We keep getting asked by older schools, the ones with panelled rooms and dark wooden desks, for a free-standing blackboard with two faces. The teacher fills one side, swings it over and carries on, or tilts it to lose the glare from the windows. It has to stay at whatever angle it's left, and be set free and locked again with bare hands. Turning it should take no more than 10 N at the edge. Think of about 200 a year, at a middling price. It should look at home in those rooms.

Each writing face should be at least 1 m wide and 0.8 m tall, with nothing to write on below 850 mm, or the back rows can't see it. Chalk pushes with up to 20 N anywhere on the face, and the board mustn't give. People also lean on the middle of the face, so 60 N there must not tip the stand. Children will put a foot on anything below knee height, so allow 300 N on that.

It gets moved between rooms. It must go upright and endways through a door 800 mm wide and 2,000 mm high, and two people have to carry it, so 35 kg at most. In the room it gets 1.7 m of wall, counting everything that sticks out. Floors are old boards, some standing 5 mm proud. The rooms are heated and very dry in winter, and there's chalk dust and a wet sponge about every day.

## Design

**What the room fixes**

The door sets the height and the depth. I take 1,910 mm overall, 90 mm under the lintel, and 680 mm from front to back. A board 1,000 mm tall then has its middle at 1,408 mm. With a 45 mm frame the writing face is 1,204 x 910 mm, and its lower edge is 953 mm above the floor.

Three loads follow. Chalk at the top or bottom edge twists the board with 20 N x 0.455 m = 9.1 N m. Leaning gives 60 N x 1.408 m = 84 N m of tipping. A foot puts 300 N on the lowest rail.

**Which way the board turns**

A board on a vertical axis also shows both faces, but it can't be tilted against glare, and it would sweep about 650 mm before and behind a base that reaches only 340 mm. So the axis is level, between two posts 1,310 mm apart. It runs through the middle of the board, which is symmetric, so the hand works only against friction. The board's edge swings at a radius of 502 mm and clears the upper rail by 159 mm, so it goes all the way round.

**Holding any slope with two fingers**

A pin in a row of holes gives only fixed angles, so I clamp by friction. Each side of the board carries a 12 mm steel stud that passes through its post to an M12 wing nut. I allow 2 N m of hand torque. On a greased nut (friction 0.15) that gives about 770 N: 2 N m over 2.6 mm of effective radius for thread and face.

Steel washers under the nuts would hold only about 2 N m on both sides together. A leather ring as wide as the 32 mm frame, at a cautious friction of 0.3, brings that to 7.6 N m, still too little. So the ring is 60 mm across and overhangs the frame by 14 mm on each face. At a mean radius of 21 mm, both sides hold 2 x 770 x 0.3 x 0.021 = 9.7 N m, or about 12 N m with the washers. If the leather's friction is 0.4, they hold 15 N m.

Turning the board against a tight nut could unscrew it. The washer under each nut is therefore keyed to two flats on the stud, so nut, washer and stud turn together. Each stack squeezes only its own post, so the posts are drawn inwards only by as much as the leather wears or the frame shrinks.

**Getting the board between the posts**

Over its studs the board measures 1,486 mm, so it can't enter closed holes in a finished stand. Building it in during gluing would make it impossible to remove. Instead, each post has a 14 mm slot down from its top. A slotted steel plate on the inner face carries the stud in a 12.6 mm slot, so the stud never touches the pine. A plate with a round hole then closes the outer face. It stops the stud from rising and ties the two halves of the slotted post together. A ramp at the top of each inner plate gives 2.5 mm of lead-in a side.

**A stand that stays put**

At 29.2 kg the stand weighs 286 N. To resist 84 N m it needs 295 mm from its middle to the tipping edge, and I give it 340 mm.

On its foot tenon alone, a post that takes the whole push would see 60 N x 1.33 m = 80 N m, about 10 MPa in a 19.8 x 50 mm tenon, and would work loose. A strut before and behind each post takes this instead, with at most 540 N along it. Two rails and two knee braces resist sideways racking.

The lower rail is 38 x 66 mm. With 300 N at its middle it sees 98 N m and 3.6 MPa if its ends are free to turn. With quite rigid ends, the tenon sees up to 58 N m and 12 MPa. Ordinary graded pine is good for 16 MPa.

Each foot is held 15 mm off the floor at either end, so a proud floorboard between the ends doesn't touch it. On four fixed pads, boards 5 mm proud under two opposite corners would leave a gap of 10 mm, and the stand would rock. So only the right foot has pads. The left one has two levelling feet with 10 mm of travel, each a 100 mm steel disc welded to an M12 screw. The disc stands out 17.5 mm on both sides of the foot, where the hand can turn it. Both are wound in before the stand is set down in a new place. Whichever way it then rocks, one of the two can be tipped clear of the floor and turned down without load.

The discs are fixed to their screws and bear out to 340 mm, as the pads do. Swivelling ones would bear only under the screws, 290 mm out, and the stand would tip at about 64 N instead of 69 N.

**Wood, panel and dry winters**

Stained and varnished pine suits the rooms. Oak would add about 7 kg (0.034 m³ at 200 kg/m³ more) and take the stand to 36 kg, over the limit. Slate 6 mm thick would weigh 18 kg against 8 kg for 12 mm plywood, and take the stand to about 39 kg. So the panel is plywood, painted matt black alike on both faces. It sits dry in a groove with 1 mm of room at each edge, so the frame can shrink round it. Steel irons back up the glued and pegged corners. The studs leave 2.5 mm for wear and shrinkage, taken up by the nuts.

**Making 200 a year**

Dies and moulds don't pay at this number.
- Posts, feet, rails and braces are sawn from planed pine and routed. The mortises are chiselled square, so that tenons bear on their end walls too. Chamfers are stopped, and run out in the cutter's own shape.
- Both feet are bored for the levelling nuts, so that one part serves either side.
- Frame pieces have groove and corner slot of one 12.5 mm width, with tenons 0.2 mm thinner for glue. Pads are sawn from strip, and pegs from oak rod.
- Post plates, stud plates, washers, corner irons and the plates and discs of the levelling feet are laser cut from S235 sheet. The irons are also bent, the inner plates' ramps are ground, and the discs are rounded at the lower edge to spare the floor.
- Studs are turned, milled with two flats and welded into their plates. Levelling screws are turned and welded into their discs, and their nuts are welded to the levelling plates. All this steel is zinc plated and passivated black, against the wet sponge.
- The leather rings are laser cut.

The DIN 315 wing nuts, the plain ISO 4032 nuts for the levelling feet and the countersunk wood screws are bought.

**Order of assembly**

Screw the inner plates to the posts. Glue the knee braces into the upper rail, join both rails to the posts and peg them. Add the struts. Fix the pads under the right foot; screw the levelling plates under the left one and turn in the levelling feet. Then drive each foot over its three tenons and peg it.

For the board, put the rails on the panel, then the stiles, pegs and corner irons. Screw on the stud plates with their welded studs, and cement on the leather. Lower the board into the slots and screw on the outer plates. Add the keyed washers, grease the threads and nut faces, and run on the nuts.

**Check against the brief**

- Writing face: met, 1,204 x 910 mm, from 953 mm up.
- Door: met, 680 mm deep and 1,910 mm high.
- Wall: met, 1,488 mm over the wing nuts. They stand 32 mm outside the feet on each side, where they can catch on things. They still need a guard, which isn't drawn.
- Mass: met, 29.2 kg.
- Chalk, 20 N: met by calculation with greased nuts, 12 N m against 9.1. If the grease is lost, I estimate 6 N m, or 13 N at the edge, which is too little. The nuts need greasing again from time to time. This stays open: schools must be asked whether they'll do it, or handles longer than the wings must make up the squeeze.
- Leaning, 60 N: met on a flat floor, where it tips at 69 N. At the top of the face it tips at 52 N. Missed where a proud board ends under the inner edges of pad and disc, 240 mm out: it starts to tip at 286 N x 0.24 m / 1.408 m = 49 N. Those edges must move out beyond 295 mm.
- Foot, 300 N: met by calculation, 12 MPa at worst in the rail's tenon.
- Turning, 10 N: to be tested. Stud friction is under 1 N at the edge, and a board built slightly wide adds to it. Its width tolerance must be set before release.
- Any angle, bare hands: met. The clamp has no steps, and 2 N m on a 60 mm wing nut takes 33 N at each tip.
- Uneven floor: not yet shown. Proud boards at two opposite corners leave a gap of 2 x 5 mm, which takes all 10 mm of a levelling foot's travel and leaves none for twist in the stand. It needs longer screws and deeper bores. The levelling feet have to be set again wherever the stand is moved.
- Dry winters, chalk dust and wet sponge: to be tested. The brake counts on dry leather, so it needs a drip guard or a ring that grips when wet; neither is in the model yet.
- Looks: to be judged on the first one.
- Price: not costed. Parts and hours have to be priced first.

design.py (build123d, millimetres) builds the pieces and their assembly, and ends with product, the parts list, where each made piece names the folder of its shop programs. Its other words: bodies: what moves as one, the first standing still; joins: how the copies of a body hold; joints: a tree, each at 0 in the pose drawn; after: joints that move first; holds_by: the pair that keeps a setting, or hand, or load; stops: copies that meet at the end of a range; order: each copy with the way it comes from, and how far; show: about six seconds of the product at work; comes_out: pulls right out; carries: the load of its use; yearly: how many are made in a year; spec: the ratings, loads, sizes and flows of such a product.

FILE: design.py
from math import cos, radians, sin, tan

from build123d import *


# Joinery
GLUE = 0.2  # a tenon is so much thinner and narrower than its mortise
LEAD = 1.5  # chamfer on the ends of the stand's tenons
SINK = 2  # a mortise is so much deeper than its tenon
EASE = 1.5  # radius on the long edges of rails, feet, pads and frame
TIP = 1  # the point of the chamfer cutter runs so far outside an edge
PEG = 8
FIT = 0.1  # a peg or spigot is so much thinner than its hole

# Feet; heights are measured from the floor
DEPTH = 680
PAD_L, PAD_T = 100, 15
PAD_SCREWS = (-22, 22)
FOOT_L, FOOT_W, FOOT_H = 656, 65, 65
FOOT_FLAT, NOSE_R = 510, 60  # the top face ends in a step down to each nose
FOOT_TOP = PAD_T + FOOT_H
PAD_Y = (DEPTH - PAD_L) / 2

# Posts
SPAN = 1310
POST_W, POST_D, POST_TOP = 50, 76, 1680
POST_CHAMFER, CHAMFER_STOP, TOP_CHAMFER = 5, 140, 7
POST_MORTISE, POST_TENON_W, POST_TENON_L = 20, 50, 50
FOOT_PEG_Z, FOOT_PEG_L = FOOT_TOP - 25, 55  # driven from the outer side
POST_SLOT, FLARE = 14, 8  # the stud drops in from the top, where the slot opens so much to each side
POST_X = (SPAN + POST_W) / 2

# Rails of the stand
RAIL_H, RAIL_T = 66, 38
UPPER_Z, LOWER_Z = 714, 253
RAIL_MORTISE, RAIL_TENON_W, RAIL_TENON_L = 14, 46, 40

# Struts and knee braces
BRACE_W, BRACE_T = 50, 30
BRACE_CHAMFER, BRACE_STOP = 4, 40
STUB_MORTISE, STUB_L, STUB_MARGIN, RELIEF = 10, 20, 8, 6
STRUT_RISE, STRUT_ANGLE = 422, 24
STRUT_TOE = 3  # so much is sawn off the feather edge at the top of a strut
KNEE_RISE, KNEE_ANGLE = 350, 45
STRUT_Z = FOOT_TOP + STRUT_RISE
KNEE_Z = UPPER_Z - RAIL_H / 2 - KNEE_RISE
STRUT_Y = POST_D / 2 + STRUT_RISE * tan(radians(STRUT_ANGLE))
KNEE_X = SPAN / 2 - KNEE_RISE * tan(radians(KNEE_ANGLE))

# Board
PIVOT_Z = 1408
BOARD_W, BOARD_H = 1294, 1000
FRAME_W, BEVEL = 45, 6
FRAME_T = 32
PANEL_T, PANEL_ROOM, GROOVE_W, GROOVE_D = 12, 1, 12.5, 10
CORNER_PEG = (22.5, 19)  # from the side and from the end of the stile
CORNER_CHAMFER = 1.5  # room for the bend of the corner iron
SIGHT_W, SIGHT_H = BOARD_W - 2 * FRAME_W, BOARD_H - 2 * FRAME_W
PANEL_W, PANEL_H = (size + 2 * (GROOVE_D - PANEL_ROOM) for size in (SIGHT_W, SIGHT_H))
BRIDLE_D = FRAME_W - GROOVE_D

# Ironwork
IRON_LEG, IRON_T = 100, 2
IRON_W, IRON_R, IRON_END_R = 25, 2, 3
IRON_SCREWS = (62, 88)  # from the corner of the frame
PLATE_W, PLATE_T, PLATE_UP, PLATE_DOWN, PLATE_R = 60, 3, 264, 56, 3  # up and down from the pivot
PLATE_SCREWS = [(y, z) for y in (-20, 20) for z in (-40, 232)]
RAMP_LAND, RAMP_ANGLE = 0.5, 15  # lead-in for the board at the top of the inner plate
STRAP_L = 128  # the stud plate
STRAP_W, STRAP_T, STRAP_R, LET_IN = 24, 5, 3, 2
STRAP_SCREWS = (-55, -35, 35, 55)  # clear of the leather
STUD, PITCH, STUD_L, STUD_CHAMFER = 12, 1.75, 93, 1.2  # M12 for a DIN 315 wing nut
THREAD_L, FLAT_L = 32.5, 37.5  # the washer lies half on plain metal, and can follow 2.5 of wear and shrinkage
FLATS, KEY_PLAY = 9, 0.2  # across the stud's two flats: 1.5 degrees of play each way in the keyed washer
SPIGOT, SPIGOT_L, SPIGOT_MOUTH, WELD_CUP = 10, 4, 10.6, 14  # plug weld behind the stud plate
WELD_ROOM, WELD_ROOM_D = 20, 5  # across and deep, in the stile behind the weld
PLAY = 0.6  # of the stud in its holes, and of the stud plate in its recess
FRICTION_D, FRICTION_T = 60, 2  # dry leather: 2 N m on each greased nut holds 15 N m on the board
WASHER_D, WASHER_T = 24, 5
NUT_SPAN, NUT_H, BOSS_D, BOSS_TOP_D, BOSS_H, WING_T, WING_R = 60, 31.2, 24, 19.2, 15.6, 4.8, 9.5  # DIN 315 M12
NUT_TURNS = (0, 50)  # where the right and the left nut come tight
STRAP_X = BOARD_W / 2 - LET_IN
HOUSING = FRICTION_D + 2 * PLAY  # across the stile's edge, for the flange of the stud plate
WASHER_X = SPAN / 2 + POST_W + PLATE_T

# Levelling feet, which take the place of the pads under the left foot
TRAVEL = 10  # for boards 5 proud under two opposite corners
LEVEL_D, RIM_R = PAD_L, 1  # the disc bears as far out as a pad
LEVEL_PLATE_W, LEVEL_PLATE_L = 50, 60
HEX_W, HEX_H = 18, 10.8  # ISO 4032 M12
COLLAR_D, COLLAR_H = 18, PAD_T - PLATE_T - STRAP_T  # the collar meets the plate when the foot is wound in
LEVEL_L = COLLAR_H + PLATE_T + HEX_H + TRAVEL + STUD_CHAMFER  # the nut stays full over the whole travel
NUT_BORE, NUT_BORE_D = 25, STRAP_T + LEVEL_L - PAD_T + SINK  # with room for the weld round the nut

# Countersunk wood screws, as diameter and length
PLATE_SCREW, IRON_SCREW, PAD_SCREW = (4, 25), (3, 20), (4, 35)
CLEARANCE, PILOT = {3: 3.4, 4: 4.5}, {3: 2, 4: 2.8}
PAD_SINK = 1  # the heads stay off the floor

UP = (Align.CENTER, Align.CENTER, Align.MIN)
DOWN = (Align.CENTER, Align.CENTER, Align.MAX)


def footprint(angle):
    """Length of the shoulder of a brace that meets a face at this angle."""
    return BRACE_W / sin(radians(angle))


def stub_width(angle):
    return (BRACE_W - 2 * STUB_MARGIN) / sin(radians(angle))


def brace_ends(rise, angle):
    """The middle of each shoulder, with y pointing along its tenon, and its angle to the long edge."""
    length, other = rise / cos(radians(angle)), 90 - angle
    return [(Location((BRACE_W / 2 / tan(radians(angle)), BRACE_W / 2), angle), angle),
            (Location((length - BRACE_W / 2 / tan(radians(other)), BRACE_W / 2), -other), other)]


def brace_edges(rise, angle):
    """Start, end and y of the long and of the short edge of a brace."""
    length, slope = rise / cos(radians(angle)), tan(radians(angle))
    return [(0, length, 0), (BRACE_W / slope, length - BRACE_W * slope, BRACE_W)]


def stub(at, angle):
    return at, stub_width(angle), STUB_MORTISE, STUB_L


# Mortises: place along the piece, then width, thickness and length of the tenon
POST_SIDE_MORTISES = [(z, RAIL_TENON_W, RAIL_MORTISE, RAIL_TENON_L) for z in (LOWER_Z, UPPER_Z)] + [
    stub(KNEE_Z + footprint(KNEE_ANGLE) / 2, KNEE_ANGLE)]
POST_EDGE_MORTISES = [stub(STRUT_Z - footprint(STRUT_ANGLE) / 2, STRUT_ANGLE)]
FOOT_MORTISES = [(0, POST_TENON_W, POST_MORTISE, POST_TENON_L)] + [
    stub(s * (STRUT_Y - footprint(90 - STRUT_ANGLE) / 2), 90 - STRUT_ANGLE) for s in (-1, 1)]
RAIL_MORTISES = [stub(s * (KNEE_X + footprint(90 - KNEE_ANGLE) / 2), 90 - KNEE_ANGLE) for s in (-1, 1)]


def mortises(face, rows):
    """Square-ended mortises along the x of a face: a tenon bears on all four walls."""
    with BuildPart(mode=Mode.PRIVATE) as cut:
        for at, width, thickness, length in rows:
            with BuildSketch(face):
                with Locations((at, 0)):
                    Rectangle(width + GLUE, thickness)
            extrude(amount=-length - SINK)
    return cut.part


def stopped_chamfer(face, start, end, y, size):
    """What a 90 degree cutter takes from an edge of a face, running along its x."""
    with BuildPart(mode=Mode.PRIVATE) as cut:
        with BuildSketch(face):
            with Locations(((start + end) / 2, y)):
                SlotCenterToCenter(end - start, 2 * (size + TIP))
        extrude(amount=-size - TIP / 2, taper=45)
    return cut.part


def slot_mouth(width):
    """The funnel at the open end of a slot, which lies at the origin and looks along +y."""
    with BuildSketch(mode=Mode.PRIVATE) as mouth:
        Polygon((-width / 2 - FLARE, 0), (-width / 2, -FLARE), (width / 2, -FLARE), (width / 2 + FLARE, 0), align=None)
    return mouth.sketch


def make_post():
    """Stands over its origin on the floor; +x is the outer side."""
    sides = [Plane((s * POST_W / 2, 0, 0), x_dir=(0, 0, 1), z_dir=(s, 0, 0)) for s in (-1, 1)]
    edges = [Plane((0, s * POST_D / 2, 0), x_dir=(0, 0, 1), z_dir=(0, s, 0)) for s in (-1, 1)]
    with BuildPart() as post:
        with Locations((0, 0, FOOT_TOP)):
            Box(POST_W, POST_D, POST_TOP - FOOT_TOP, align=UP)
            Box(POST_MORTISE - GLUE, POST_TENON_W, POST_TENON_L, align=DOWN)
        chamfer(post.edges().group_by(Axis.Z)[-1], TOP_CHAMFER)
        chamfer(post.edges().group_by(Axis.Z)[0], LEAD)
        for side in sides:
            for s in (-1, 1):
                add(stopped_chamfer(side, CHAMFER_STOP, POST_TOP, s * (POST_D / 2 + TIP), POST_CHAMFER), mode=Mode.SUBTRACT)
            with Locations(side), Locations([(PIVOT_Z + z, y) for y, z in PLATE_SCREWS]):
                Hole(PILOT[PLATE_SCREW[0]] / 2, PLATE_SCREW[1] - PLATE_T)
        with BuildSketch(sides[1]):
            with Locations(((PIVOT_Z + POST_TOP) / 2, 0)):
                SlotCenterToCenter(POST_TOP - PIVOT_Z, POST_SLOT)
            with Locations(Location((POST_TOP, 0), -90)):
                add(slot_mouth(POST_SLOT))
        extrude(amount=-POST_W, mode=Mode.SUBTRACT)
        add(mortises(sides[0], POST_SIDE_MORTISES), mode=Mode.SUBTRACT)
        for edge in edges:
            add(mortises(edge, POST_EDGE_MORTISES), mode=Mode.SUBTRACT)
        with Locations(edges[0]), Locations((LOWER_Z, 0), (UPPER_Z, 0)):
            Hole(PEG / 2)
        with Locations(sides[1]), Locations((FOOT_PEG_Z, 0)):
            Hole(PEG / 2)
    return post.part


def make_foot():
    """Lies along y over its origin on the floor; +x is the outer side."""
    nose = FOOT_L / 2 - NOSE_R
    with BuildPart() as foot:
        with BuildSketch(Plane.XZ):
            with Locations((0, PAD_T + FOOT_H / 2)):
                RectangleRounded(FOOT_W, FOOT_H, EASE)
        extrude(amount=FOOT_L / 2, both=True)
        with BuildSketch(Plane.YZ):
            with BuildLine():
                Polyline((FOOT_L / 2, PAD_T), (0, PAD_T), (0, FOOT_TOP), (FOOT_FLAT / 2, FOOT_TOP),
                         (FOOT_FLAT / 2, PAD_T + NOSE_R), (nose, PAD_T + NOSE_R))
                RadiusArc((nose, PAD_T + NOSE_R), (FOOT_L / 2, PAD_T), NOSE_R)
            make_face()
            mirror(about=Plane.YZ)
        extrude(amount=FOOT_W, both=True, mode=Mode.INTERSECT)
        add(mortises(Plane((0, 0, FOOT_TOP), x_dir=(0, 1, 0)), FOOT_MORTISES), mode=Mode.SUBTRACT)
        with Locations(Plane.YZ.offset(FOOT_W / 2)), Locations((0, FOOT_PEG_Z)):
            Hole(PEG / 2, FOOT_PEG_L + SINK)
        with Locations([Location((0, s * PAD_Y + y, PAD_T), (180, 0, 0)) for s in (-1, 1) for y in PAD_SCREWS]):
            Hole(PILOT[PAD_SCREW[0]] / 2, PLATE_SCREW[1] - PLATE_T)  # the screws of the levelling plates go deepest
        with Locations([Location((0, s * PAD_Y, PAD_T), (180, 0, 0)) for s in (-1, 1)]):
            Hole(NUT_BORE / 2, NUT_BORE_D)  # stays empty above a pad
    return foot.part


def make_foot_pad():
    d = PAD_SCREW[0]
    with BuildPart() as pad:
        with BuildSketch(Plane.XZ):
            with Locations((0, PAD_T / 2)):
                RectangleRounded(FOOT_W, PAD_T, EASE)
        extrude(amount=PAD_L / 2, both=True)
        with Locations([Location((0, y, 0), (180, 0, 0)) for y in PAD_SCREWS]):
            CounterSinkHole(CLEARANCE[d] / 2, d + PAD_SINK, counter_sink_angle=90)
    return pad.part


def make_levelling_plate():
    """Carries the welded nut, and takes the same holes in the foot as a pad."""
    d = PLATE_SCREW[0]
    with BuildPart() as plate:
        with BuildSketch():
            RectangleRounded(LEVEL_PLATE_W, LEVEL_PLATE_L, PLATE_R)
            Circle((STUD + PLAY) / 2, mode=Mode.SUBTRACT)
        extrude(amount=PLATE_T)
        with Locations([(0, y, PLATE_T) for y in PAD_SCREWS]):
            CounterSinkHole(CLEARANCE[d] / 2, d, counter_sink_angle=90)
    return plate.part


def make_levelling_nut():
    with BuildPart() as nut:
        with BuildSketch():
            RegularPolygon(HEX_W / 2, 6, major_radius=False)
            Circle(STUD / 2, mode=Mode.SUBTRACT)
        extrude(amount=HEX_H)
    return nut.part


def make_levelling_disc():
    """Stands out on both sides of the foot, where the hand turns it."""
    with BuildPart() as disc:
        Cylinder(LEVEL_D / 2, STRAP_T, align=UP)
        fillet(disc.edges().group_by(Axis.Z)[0], RIM_R)
        with Locations((0, 0, STRAP_T)):
            CounterSinkHole(SPIGOT / 2, SPIGOT_MOUTH / 2, counter_sink_angle=90)
        with Locations(Rot(180, 0, 0)):
            CounterSinkHole(SPIGOT / 2, WELD_CUP / 2, counter_sink_angle=90)
    return disc.part


def make_levelling_screw():
    """Stands with its collar on the disc."""
    r, spigot, collar = STUD / 2, (SPIGOT - FIT) / 2, COLLAR_D / 2
    with BuildPart() as screw:
        with BuildSketch(Plane.XZ):
            Polygon((0, -SPIGOT_L), (spigot, -SPIGOT_L), (spigot, 0), (collar, 0), (collar, COLLAR_H), (r, COLLAR_H),
                    (r, LEVEL_L - STUD_CHAMFER), (r - STUD_CHAMFER, LEVEL_L), (0, LEVEL_L), align=None)
        revolve(axis=Axis.Z)
    return screw.part


def make_lower_rail():
    with BuildPart() as rail:
        with BuildSketch(Plane.YZ):
            RectangleRounded(RAIL_T, RAIL_H, EASE)
        extrude(amount=SPAN / 2, both=True)
        Box(SPAN + 2 * RAIL_TENON_L, RAIL_MORTISE - GLUE, RAIL_TENON_W)
        ends = rail.edges().group_by(Axis.X)
        chamfer(ends[0] + ends[-1], LEAD)
        with Locations(Plane.XZ), Locations((-POST_X, 0), (POST_X, 0)):
            Hole(PEG / 2)
    return rail.part


def make_upper_rail():
    with BuildPart() as rail:
        add(make_lower_rail())
        underside = Plane((0, 0, -RAIL_H / 2), x_dir=(1, 0, 0), z_dir=(0, 0, -1))
        add(mortises(underside, RAIL_MORTISES), mode=Mode.SUBTRACT)
    return rail.part


def brace(rise, angle):
    """Spans a right angle. Its long edge lies on x, from the toe that meets the post."""
    long, short = brace_edges(rise, angle)
    with BuildPart() as part:
        with BuildSketch():
            Polygon((0, 0), (long[1], 0), (short[1], BRACE_W), (short[0], BRACE_W), align=None)
        extrude(amount=BRACE_T / 2, both=True)
        with BuildSketch():  # stub tenons, with the cutter's relief at their roots
            for shoulder, meets in brace_ends(rise, angle):
                with Locations(shoulder):
                    Rectangle(stub_width(meets), STUB_L, align=(Align.CENTER, Align.MIN))
                    with Locations([(s * stub_width(meets) / 2, RELIEF / 2) for s in (-1, 1)]):
                        Circle(RELIEF / 2, mode=Mode.SUBTRACT)
            Rectangle(3 * rise, BRACE_W, align=(Align.CENTER, Align.MIN), mode=Mode.INTERSECT)
        extrude(amount=(STUB_MORTISE - GLUE) / 2, both=True)
        for shoulder, _ in brace_ends(rise, angle):
            tip = Plane(shoulder * Location((0, STUB_L, (STUB_MORTISE - GLUE) / 2)))
            cut = stopped_chamfer(tip, -2 * BRACE_W, 2 * BRACE_W, TIP, LEAD)
            add([cut, cut.mirror(Plane.XY)], mode=Mode.SUBTRACT)
        for (start, end, y), out in ((long, -TIP), (short, TIP)):
            cut = stopped_chamfer(Plane.XY.offset(BRACE_T / 2), start + BRACE_STOP, end - BRACE_STOP, y + out, BRACE_CHAMFER)
            add([cut, cut.mirror(Plane.XY)], mode=Mode.SUBTRACT)
    return part.part


def make_strut():
    with BuildPart() as strut:
        add(brace(STRUT_RISE, STRUT_ANGLE))
        split(bisect_by=Plane.YZ.offset(STRUT_TOE))
    return strut.part


def make_knee_brace():
    return brace(KNEE_RISE, KNEE_ANGLE)


def peg(length):
    with BuildPart() as part:
        Cylinder((PEG - FIT) / 2, length, align=DOWN)
    return part.part


def make_rail_peg():
    return peg(POST_D)


def make_foot_peg():
    return peg(FOOT_PEG_L)


def make_frame_peg():
    return peg(FRAME_T)


def moulding(length):
    """The frame's section along x: outer edge at y = 0, bevels and groove toward -y."""
    with BuildPart(mode=Mode.PRIVATE) as bar:
        with BuildSketch(Plane.YZ) as section:
            Rectangle(FRAME_W, FRAME_T, align=(Align.MAX, Align.CENTER))
            fillet(section.vertices().group_by(Axis.X)[-1], EASE)
            chamfer(section.vertices().group_by(Axis.X)[0], BEVEL)
            with Locations((-FRAME_W, 0)):
                Rectangle(2 * GROOVE_D, GROOVE_W, mode=Mode.SUBTRACT)
        extrude(amount=length / 2, both=True)
    return bar.part


def make_frame_stile():
    with BuildPart() as stile:
        add(moulding(BOARD_H))
        with Locations((-BOARD_H / 2, 0), (BOARD_H / 2, 0)):  # bridle slots
            Box(2 * BRIDLE_D, 2 * FRAME_W, GROOVE_W, mode=Mode.SUBTRACT)
        with BuildSketch() as outline:
            Rectangle(BOARD_H, FRAME_W, align=(Align.CENTER, Align.MAX))
            chamfer(outline.vertices().group_by(Axis.Y)[-1], CORNER_CHAMFER)
        extrude(amount=FRAME_T, both=True, mode=Mode.INTERSECT)
        with Locations([(s * (BOARD_H / 2 - CORNER_PEG[1]), -CORNER_PEG[0]) for s in (-1, 1)]):
            Hole(PEG / 2)
        edge = Plane((0, 0, 0), x_dir=(1, 0, 0), z_dir=(0, 1, 0))
        with BuildSketch(edge):
            SlotOverall(STRAP_L, STRAP_W)
            Rectangle(HOUSING, FRAME_T)
        extrude(amount=-LET_IN, mode=Mode.SUBTRACT)
        with Locations(edge):
            Hole(WELD_ROOM / 2, WELD_ROOM_D)
            with Locations([(x, 0) for x in STRAP_SCREWS]):
                Hole(PILOT[PLATE_SCREW[0]] / 2, PLATE_SCREW[1] - STRAP_T + LET_IN)
            with Locations([(s * (BOARD_H / 2 - x), 0) for s in (-1, 1) for x in IRON_SCREWS]):
                Hole(PILOT[IRON_SCREW[0]] / 2, IRON_SCREW[1] - IRON_T)
    return stile.part


def make_frame_rail():
    """Its shoulders are scribed over the bevels of the stiles."""
    shoulder, end, cheek, face = SIGHT_W / 2, BOARD_W / 2 - SINK, (GROOVE_W - GLUE) / 2, FRAME_T / 2
    with BuildPart() as rail:
        add(moulding(2 * end))
        with BuildSketch(Plane.XZ):
            Polygon((0, 0), (end, 0), (end, cheek), (shoulder, cheek), (shoulder, face - BEVEL),
                    (shoulder + BEVEL, face), (0, face), align=None)
            mirror(about=Plane.XZ)
            mirror(about=Plane.YZ)
        extrude(amount=FRAME_W, mode=Mode.INTERSECT)
        with Locations([(s * (BOARD_W / 2 - CORNER_PEG[0]), -CORNER_PEG[1]) for s in (-1, 1)]):
            Hole(PEG / 2)
        with Locations([Location((s * (BOARD_W / 2 - x), 0, 0), (-90, 0, 0)) for s in (-1, 1) for x in IRON_SCREWS]):
            Hole(PILOT[IRON_SCREW[0]] / 2, IRON_SCREW[1] - IRON_T)
    return rail.part


def make_panel():
    with BuildPart() as panel:
        Box(PANEL_W, PANEL_H, PANEL_T)
    return panel.part


# Seats of the screws on a corner iron, whose legs run along -x and -y from the corner of the frame
IRON_SEATS = [Location((-x, IRON_T, 0), (-90, 0, 0)) for x in IRON_SCREWS] + [Location((IRON_T, -y, 0), (0, 90, 0)) for y in IRON_SCREWS]


def make_corner_iron():
    d = IRON_SCREW[0]
    with BuildPart() as iron:
        with BuildSketch() as section:
            Polygon((0, 0), (0, -IRON_LEG), (IRON_T, -IRON_LEG), (IRON_T, IRON_T), (-IRON_LEG, IRON_T), (-IRON_LEG, 0), align=None)
            fillet(section.vertices().sort_by_distance((0, 0))[0], IRON_R)
            fillet(section.vertices().group_by(Axis.X)[-1].sort_by(Axis.Y)[-1], IRON_R + IRON_T)
        extrude(amount=IRON_W / 2, both=True)
        for along, through in ((Axis.X, Axis.Y), (Axis.Y, Axis.X)):
            fillet(iron.edges().group_by(along)[0].filter_by(through), IRON_END_R)
        with Locations(IRON_SEATS):
            CounterSinkHole(CLEARANCE[d] / 2, d, 2 * IRON_T, counter_sink_angle=90)
    return iron.part


def make_outer_plate():
    """Its round hole, at the origin, keeps the stud down at the pivot. It also ties the two sides of the post's slot."""
    d = PLATE_SCREW[0]
    with BuildPart() as plate:
        with BuildSketch():
            with Locations((0, (PLATE_UP - PLATE_DOWN) / 2)):
                RectangleRounded(PLATE_W, PLATE_UP + PLATE_DOWN, PLATE_R)
            Circle((STUD + PLAY) / 2, mode=Mode.SUBTRACT)
        extrude(amount=PLATE_T)
        with Locations([(x, y, PLATE_T) for x, y in PLATE_SCREWS]):
            CounterSinkHole(CLEARANCE[d] / 2, d, counter_sink_angle=90)
    return plate.part


def make_inner_plate():
    """Open at the top, like the post. The board is lowered in over the ramp, which springs the post aside if the board is wide."""
    with BuildPart() as plate:
        add(make_outer_plate())
        with BuildSketch():
            Rectangle(STUD + PLAY, PLATE_UP, align=(Align.CENTER, Align.MIN))
            with Locations((0, PLATE_UP)):
                add(slot_mouth(STUD + PLAY))
        extrude(amount=PLATE_T, mode=Mode.SUBTRACT)
        split(bisect_by=Plane(Location((0, PLATE_UP, RAMP_LAND), (-RAMP_ANGLE, 0, 0))), keep=Keep.BOTTOM)
    return plate.part

def make_stud_plate():
    """A strap with a round flange, which backs the whole of the leather."""
    d = PLATE_SCREW[0]
    with BuildPart() as plate:
        with BuildSketch() as outline:
            SlotOverall(STRAP_L - PLAY, STRAP_W - PLAY, rotation=90)
            Circle(FRICTION_D / 2)
            fillet(outline.vertices().filter_by(lambda v: abs(v.X) < STRAP_W / 2 and abs(v.Y) < FRICTION_D / 2), STRAP_R)
        extrude(amount=STRAP_T)
        with Locations([(0, y, STRAP_T) for y in STRAP_SCREWS]):
            CounterSinkHole(CLEARANCE[d] / 2, d, counter_sink_angle=90)
        with Locations((0, 0, STRAP_T)):
            CounterSinkHole(SPIGOT / 2, SPIGOT_MOUTH / 2, counter_sink_angle=90)
        with Locations(Rot(180, 0, 0)):
            CounterSinkHole(SPIGOT / 2, WELD_CUP / 2, counter_sink_angle=90)
    return plate.part


def make_stud():
    """Stands on its shoulder; the flats drive the keyed washer."""
    r, spigot = STUD / 2, (SPIGOT - FIT) / 2
    with BuildPart() as stud:
        with BuildSketch(Plane.XZ):
            Polygon((0, -SPIGOT_L), (spigot, -SPIGOT_L), (spigot, 0), (r, 0), (r, STUD_L - STUD_CHAMFER),
                    (r - STUD_CHAMFER, STUD_L), (0, STUD_L), align=None)
        revolve(axis=Axis.Z)
        with Locations((0, 0, STUD_L)), PolarLocations(FLATS / 2, 2):
            Box(STUD, STUD, FLAT_L, align=(Align.MIN, Align.CENTER, Align.MAX), mode=Mode.SUBTRACT)
    return stud.part


def make_friction_washer():
    with BuildPart() as washer:
        Cylinder(FRICTION_D / 2, FRICTION_T, align=UP)
        Hole((STUD + PLAY) / 2)
    return washer.part


def make_keyed_washer():
    """Turns with the stud, so that turning the board can't undo the nut."""
    with BuildPart() as washer:
        with BuildSketch():
            Circle((STUD + PLAY) / 2)
            Rectangle(FLATS + KEY_PLAY, WASHER_D, mode=Mode.INTERSECT)
        hole = extrude(amount=WASHER_T, mode=Mode.PRIVATE)
        Cylinder(WASHER_D / 2, WASHER_T, align=UP)
        add(hole, mode=Mode.SUBTRACT)
    return washer.part


def make_wing_nut():
    with BuildPart() as nut:
        Cone(BOSS_D / 2, BOSS_TOP_D / 2, BOSS_H, align=UP)
        with BuildSketch(Plane.YZ):
            with BuildLine():
                x, y = NUT_SPAN / 2 - WING_R, NUT_H - WING_R
                lobe = CenterArc((x, y), WING_R, -45, 210)
                Polyline(lobe @ 1, (STUD / 2 + 2, BOSS_H - 2), (STUD / 2 + 2, 2), (BOSS_D / 2 - 1, 2), lobe @ 0)
            make_face()
            mirror(about=Plane.YZ)
        extrude(amount=WING_T / 2, both=True)
        Hole(STUD / 2)
    return nut.part


def wood_screw(d, length):
    with BuildPart() as screw:
        with BuildSketch(Plane.XZ):
            Polygon((0, 0), (0, -length), (d / 2, 1.2 * d - length), (d / 2, -d / 2), (d, 0), align=None)
        revolve(axis=Axis.Z)
        Box(2 * d, d / 4, d / 2, mode=Mode.SUBTRACT)
    return screw.part


def frame(origin, x_dir, z_dir):
    return Plane(origin, x_dir, z_dir).location


if __name__ == "__main__":
    post, foot, pad, strut, knee = make_post(), make_foot(), make_foot_pad(), make_strut(), make_knee_brace()
    stile, frame_rail, iron = make_frame_stile(), make_frame_rail(), make_corner_iron()
    inner_plate, outer_plate = make_inner_plate(), make_outer_plate()
    stud_plate, stud, friction, keyed, nut = make_stud_plate(), make_stud(), make_friction_washer(), make_keyed_washer(), make_wing_nut()
    rail_peg, foot_peg, frame_peg = make_rail_peg(), make_foot_peg(), make_frame_peg()
    level_plate, level_nut, level_disc, level_screw = make_levelling_plate(), make_levelling_nut(), make_levelling_disc(), make_levelling_screw()
    plate_screw, iron_screw, pad_screw = (wood_screw(*size) for size in (PLATE_SCREW, IRON_SCREW, PAD_SCREW))

    halves = [Rot(0, 0, 0), Rot(0, 0, 180)]  # right, then left
    trestles = [half * Pos(POST_X, 0, 0) for half in halves]
    ends = [t * half * Pos(0, PAD_Y, 0) for t in trestles for half in halves]
    pads, levels = ends[:2], ends[2:]  # under the right and under the left foot

    outers, inners = ([t * half * frame((POST_W / 2, 0, PIVOT_Z), (0, 1, 0), (1, 0, 0)) for t in trestles] for half in halves)
    axles = [half * frame((0, 0, PIVOT_Z), (0, 1, 0), (1, 0, 0)) for half in halves]  # z points outward
    board = Pos(0, 0, PIVOT_Z) * Rot(90, 0, 0)  # z points to the front
    quarters = [Rot(0, 0, 0), Rot(180, 0, 0), Rot(0, 180, 0), Rot(0, 0, 180)]
    corners = [board * q * Pos(BOARD_W / 2, BOARD_H / 2, 0) for q in quarters]
    strut_place = frame((0, POST_D / 2, STRUT_Z), (0, 0, -1), (-1, 0, 0)) * Rot(0, 0, -STRUT_ANGLE)
    knee_place = frame((SPAN / 2, 0, KNEE_Z), (0, 0, 1), (0, 1, 0)) * Rot(0, 0, -KNEE_ANGLE)

    assembly = Compound(children=[
        *[t * post for t in trestles],  # Post
        *[t * foot for t in trestles],  # Foot
        *[p * pad for p in pads],  # Foot pad
        *[p * Location((0, y, PAD_SINK), (180, 0, 0)) * pad_screw for p in pads for y in PAD_SCREWS],  # Pad screw
        *[p * Location((0, 0, PAD_T), (180, 0, 0)) * level_plate for p in levels],  # Levelling plate
        *[p * Pos(0, 0, PAD_T) * level_nut for p in levels],  # Levelling nut
        *[p * Location((0, y, PAD_T - PLATE_T), (180, 0, 0)) * plate_screw for p in levels for y in PAD_SCREWS],  # Levelling plate screw
        *[p * level_disc for p in levels],  # Levelling disc
        *[p * Pos(0, 0, STRAP_T) * level_screw for p in levels],  # Levelling screw
        *[t * half * strut_place * strut for t in trestles for half in halves],  # Strut
        *[t * Location((FOOT_W / 2, 0, FOOT_PEG_Z), (0, 90, 0)) * foot_peg for t in trestles],  # Foot peg
        Location((0, 0, UPPER_Z)) * make_upper_rail(),  # Upper rail-1
        Location((0, 0, LOWER_Z)) * make_lower_rail(),  # Lower rail-1
        *[half * knee_place * knee for half in halves],  # Knee brace
        *[t * Location((0, -POST_D / 2, z), (90, 0, 0)) * rail_peg for t in trestles for z in (UPPER_Z, LOWER_Z)],  # Rail peg
        *[p * inner_plate for p in inners],  # Inner plate
        *[p * outer_plate for p in outers],  # Outer plate
        *[p * Pos(x, y, PLATE_T) * plate_screw for p in inners + outers for x, y in PLATE_SCREWS],  # Plate screw
        board * make_panel(),  # Panel-1
        *[board * half * Pos(0, BOARD_H / 2, 0) * frame_rail for half in halves],  # Frame rail
        *[board * half * Location((BOARD_W / 2, 0, 0), -90) * stile for half in halves],  # Frame stile
        *[c * Pos(-CORNER_PEG[0], -CORNER_PEG[1], FRAME_T / 2) * frame_peg for c in corners],  # Frame peg
        *[c * iron for c in corners],  # Corner iron
        *[c * seat * iron_screw for c in corners for seat in IRON_SEATS],  # Iron screw
        *[a * Pos(0, 0, STRAP_X) * stud_plate for a in axles],  # Stud plate
        *[a * Pos(0, y, STRAP_X + STRAP_T) * plate_screw for a in axles for y in STRAP_SCREWS],  # Stud plate screw
        *[a * Pos(0, 0, STRAP_X + STRAP_T) * stud for a in axles],  # Stud
        *[a * Pos(0, 0, STRAP_X + STRAP_T) * friction for a in axles],  # Friction washer
        *[a * Pos(0, 0, WASHER_X) * keyed for a in axles],  # Keyed washer
        *[a * Location((0, 0, WASHER_X + WASHER_T), turn) * nut for a, turn in zip(axles, NUT_TURNS)],  # Wing nut
    ])


def copies(name, count, group=0):
    """The names of one group of so many copies."""
    return [f"{name}-{group * count + n + 1}" for n in range(count)]


def made(name, material, finish):
    return {name: {"folder": name.lower().replace(" ", "_"), "material": material, "finish": finish}}


def screws(name, size):
    return {name: {"bought": "WOOD {}x{}".format(*size), "finish": "blackened steel"}}


def put(names, way, travel):
    return {"put": names, "from": way, "travel": travel}


def post_steps(k, out):
    """The post of side k (0 right, 1 left), whose outer face looks along out."""
    return {"group": f"post {k + 1}", "steps": [
        {"put": [f"Post-{k + 1}"]}, put([f"Inner plate-{k + 1}"], [-out, 0, 0], 10), put(copies("Plate screw", 4, k), [-out, 0, 0], 30)]}


def pad_steps():
    """What the right foot stands on."""
    return [put(copies("Foot pad", 2), [0, 0, -1], 20), put(copies("Pad screw", 4), [0, 0, -1], 45)]


def level_steps():
    """What the left foot stands on."""
    return [step for n in (1, 2) for step in (
        {"group": f"nut plate {n}", "steps": [{"put": [f"Levelling plate-{n}"]}, put([f"Levelling nut-{n}"], [0, 0, 1], 20)]},
        put([f"@nut plate {n}"], [0, 0, -1], 30), put(copies("Levelling plate screw", 2, n - 1), [0, 0, -1], 30),
        {"group": f"levelling foot {n}", "steps": [{"put": [f"Levelling disc-{n}"]}, put([f"Levelling screw-{n}"], [0, 0, 1], 10)]},
        put([f"@levelling foot {n}"], [0, 0, -1], 45))]


def foot_steps(k, out):
    """The struts and the foot of side k."""
    n, struts = k + 1, copies("Strut", 2, k)
    return [
        put(struts[:1], [0, out, 0], 40), put(struts[1:], [0, -out, 0], 40),
        {"group": f"foot {n}", "steps": [{"put": [f"Foot-{n}"]}, *(level_steps() if k else pad_steps())]},
        put([f"@foot {n}"], [0, 0, -1], 70), put([f"Foot peg-{n}"], [out, 0, 0], 70)]


def board_steps(k, out):
    """The stile and ironwork of side k."""
    n, irons = k + 1, copies("Corner iron", 2, k)
    top, bottom = copies("Iron screw", 4, 2 * k), copies("Iron screw", 4, 2 * k + 1)
    return [
        put([f"Frame stile-{n}"], [out, 0, 0], 60), put(copies("Frame peg", 2, k), [0, -1, 0], 45),
        put(irons[:1], [out, 0, 1], 30), put(irons[1:], [out, 0, -1], 30),
        put(top[:2], [0, 0, 1], 30), put(bottom[:2], [0, 0, -1], 30), put(top[2:] + bottom[2:], [out, 0, 0], 30),
        {"group": f"pivot {n}", "steps": [{"put": [f"Stud plate-{n}"]}, put([f"Stud-{n}"], [out, 0, 0], 10)]},
        put([f"@pivot {n}"], [out, 0, 0], 20), put(copies("Stud plate screw", 4, k), [out, 0, 0], 30),
        put([f"Friction washer-{n}"], [out, 0, 0], 100)]


def clamp_steps(k, out):
    """What goes on the stud of side k once the board hangs."""
    return [put([f"Outer plate-{k + 1}"], [out, 0, 0], 45), put(copies("Plate screw", 4, k + 2), [out, 0, 0], 30),
            put([f"Keyed washer-{k + 1}"], [out, 0, 0], 45), put([f"Wing nut-{k + 1}"], [out, 0, 0], 45)]


PINE = ("pine", "mahogany")
OAK = ("oak", "walnut")  # end grain, which the stain turns dark
STEEL = ("mild steel S235", "blackened steel")  # zinc plated and passivated black, so free of oil
SLACK = {"right nut": 180, "left nut": 180}

product = {
    "name": "Swivel blackboard on a trestle stand",
    "yearly": 200,
    "pieces": {
        **made("Post", *PINE), **made("Foot", *PINE), **made("Foot pad", *PINE), **made("Strut", *PINE),
        **made("Upper rail", *PINE), **made("Lower rail", *PINE), **made("Knee brace", *PINE),
        **made("Frame rail", *PINE), **made("Frame stile", *PINE), **made("Panel", "plywood", "#1e2020 matt paint"),
        **made("Rail peg", *OAK), **made("Foot peg", *OAK), **made("Frame peg", *OAK),
        **made("Corner iron", *STEEL), **made("Inner plate", *STEEL), **made("Outer plate", *STEEL), **made("Stud plate", *STEEL),
        **made("Keyed washer", *STEEL), **made("Friction washer", "leather", "dark brown leather"),
        "Stud": {"folder": "stud", "material": STEEL[0], "finish": STEEL[1],
                 "threads": [{"male": True, "d": STUD, "pitch": PITCH, "from": [0, 0, STUD_L - THREAD_L], "to": [0, 0, STUD_L]}]},
        "Wing nut": {"bought": "DIN315 M12", "finish": "blackened steel"},  # thread and bearing face are greased at assembly
        **made("Levelling plate", *STEEL), **made("Levelling disc", *STEEL),
        "Levelling screw": {"folder": "levelling_screw", "material": STEEL[0], "finish": STEEL[1],
                            "threads": [{"male": True, "d": STUD, "pitch": PITCH, "from": [0, 0, COLLAR_H + PLATE_T], "to": [0, 0, LEVEL_L]}]},
        "Levelling nut": {"bought": "ISO4032 M12", "finish": "blackened steel"},  # bought plain, plated with its plate
        **screws("Levelling plate screw", PLATE_SCREW),
        **screws("Plate screw", PLATE_SCREW), **screws("Stud plate screw", PLATE_SCREW),
        **screws("Iron screw", IRON_SCREW), **screws("Pad screw", PAD_SCREW),
    },
    "bodies": {
        "stand": ["Post-1"],
        "board": ["Panel-1", *copies("Frame rail", 2), *copies("Frame stile", 2), *copies("Frame peg", 4), *copies("Corner iron", 4),
                  *copies("Iron screw", 16), *copies("Stud plate", 2), *copies("Stud plate screw", 8), *copies("Stud", 2),
                  *copies("Friction washer", 2), *copies("Keyed washer", 2)],  # keyed washers are free along the stud
        "right nut": ["Wing nut-1"],
        "left nut": ["Wing nut-2"],
        "front levelling foot": ["Levelling disc-1", "Levelling screw-1"],
        "back levelling foot": ["Levelling disc-2", "Levelling screw-2"],
    },
    "joins": [join for k, n in enumerate((1, 2)) for join in (
        *[[name, f"Post-{n}", "glue"] for name in (f"Foot-{n}", "Upper rail-1", "Lower rail-1", f"Knee brace-{n}",
                                                   *copies("Strut", 2, k), *copies("Rail peg", 2, k))],
        *[[name, f"Foot-{n}", "glue"] for name in (f"Foot peg-{n}", *copies("Strut", 2, k))],
        [f"Knee brace-{n}", "Upper rail-1", "glue"], [f"Foot peg-{n}", f"Post-{n}", "glue"],
        *[[name, rail, "glue"] for name, rail in zip(copies("Rail peg", 2, k), ("Upper rail-1", "Lower rail-1"))],
        *[[name, rail, "glue"] for name, rail in zip(copies("Frame peg", 2, k), copies("Frame rail", 2))],
        *[[name, f"Frame stile-{n}", "glue"] for name in (*copies("Frame rail", 2), *copies("Frame peg", 2, k))],
        [f"Friction washer-{n}", f"Stud plate-{n}", "glue"],  # contact cement, on the primed flange
        [f"Stud-{n}", f"Stud plate-{n}", "weld"],  # TIG plug weld, dressed flush
        [f"Levelling screw-{n}", f"Levelling disc-{n}", "weld"],  # likewise
        [f"Levelling nut-{n}", f"Levelling plate-{n}", "weld"],
        [f"Foot pad-{n}", "Foot-1", "glue"])],  # both pads are under the right foot
    "joints": [
        {"name": "pivot", "type": "hinge", "on": "stand", "moves": "board", "at": [0, 0, PIVOT_Z], "axis": [1, 0, 0],
         "after": SLACK, "holds_by": ["Friction washer-1", "Inner plate-1"]},  # the left side clamps alike
        *[{"name": name, "type": "screw", "on": "board", "moves": name, "at": [out * (WASHER_X + WASHER_T), 0, PIVOT_Z], "axis": [out, 0, 0],
           "pitch": PITCH, "range": [0, 18 * 360], "comes_out": True} for name, out in (("right nut", 1), ("left nut", -1))],
        *[{"name": name, "type": "screw", "on": "stand", "moves": name, "at": [-POST_X, y, PAD_T - PLATE_T], "axis": [0, 0, -1],
           "pitch": PITCH, "range": [0, 15 * 360], "comes_out": True}
          for name, y in (("front levelling foot", -PAD_Y), ("back levelling foot", PAD_Y))],
    ],
    "stops": [{"joint": "right nut", "at": 0, "between": ["Wing nut-1", "Keyed washer-1"]},
              {"joint": "left nut", "at": 0, "between": ["Wing nut-2", "Keyed washer-2"]},
              {"joint": "front levelling foot", "at": 0, "between": ["Levelling screw-1", "Levelling plate-1"]},
              {"joint": "back levelling foot", "at": 0, "between": ["Levelling screw-2", "Levelling plate-2"]}],
    "order": [
        post_steps(1, -1), {"put": ["@post 2"]},
        {"group": "braced rail", "steps": [{"put": ["Upper rail-1"]}, put(copies("Knee brace", 2), [0, 0, -1], 40)]},
        put(["@braced rail"], [1, 0, 0], 60), put(["Lower rail-1"], [1, 0, 0], 60),
        post_steps(0, 1), put(["@post 1"], [1, 0, 0], 60), put(copies("Rail peg", 4), [0, -1, 0], 90),
        *foot_steps(0, 1), *foot_steps(1, -1),
        {"group": "board", "steps": [{"put": ["Panel-1"]}, put(["Frame rail-1"], [0, 0, 1], 30), put(["Frame rail-2"], [0, 0, -1], 30),
                                     *board_steps(0, 1), *board_steps(1, -1)]},
        put(["@board"], [0, 0, 1], 800), *clamp_steps(0, 1), *clamp_steps(1, -1),
    ],
    "show": [{"move": SLACK, "seconds": 1}, {"move": {"pivot": 180}, "seconds": 3}, {"move": {"pivot": 165}, "seconds": 1},
             {"move": {"right nut": 0, "left nut": 0}, "seconds": 1}],
    "carries": [{"on": ["Panel-1"], "newtons": 60, "way": [0, 1, 0]}],  # at the height of the pivot; the edges of the face are rated 20 N
    "spec": {"size": [2 * (WASHER_X + WASHER_T + NUT_H), DEPTH, PIVOT_Z + BOARD_H / 2 + IRON_T],  # over the wing nuts
             "grams": 29200,
             "loads": [{"on": "Panel-1", "newtons": 20, "way": [0, 1, 0], "at": [0, -PANEL_T / 2, PIVOT_Z + SIGHT_H / 2]},  # chalk at the edge
                       {"on": "Lower rail-1", "newtons": 300, "way": [0, 0, -1], "at": [0, 0, LOWER_Z + RAIL_H / 2]}]},  # a foot on the rail
}
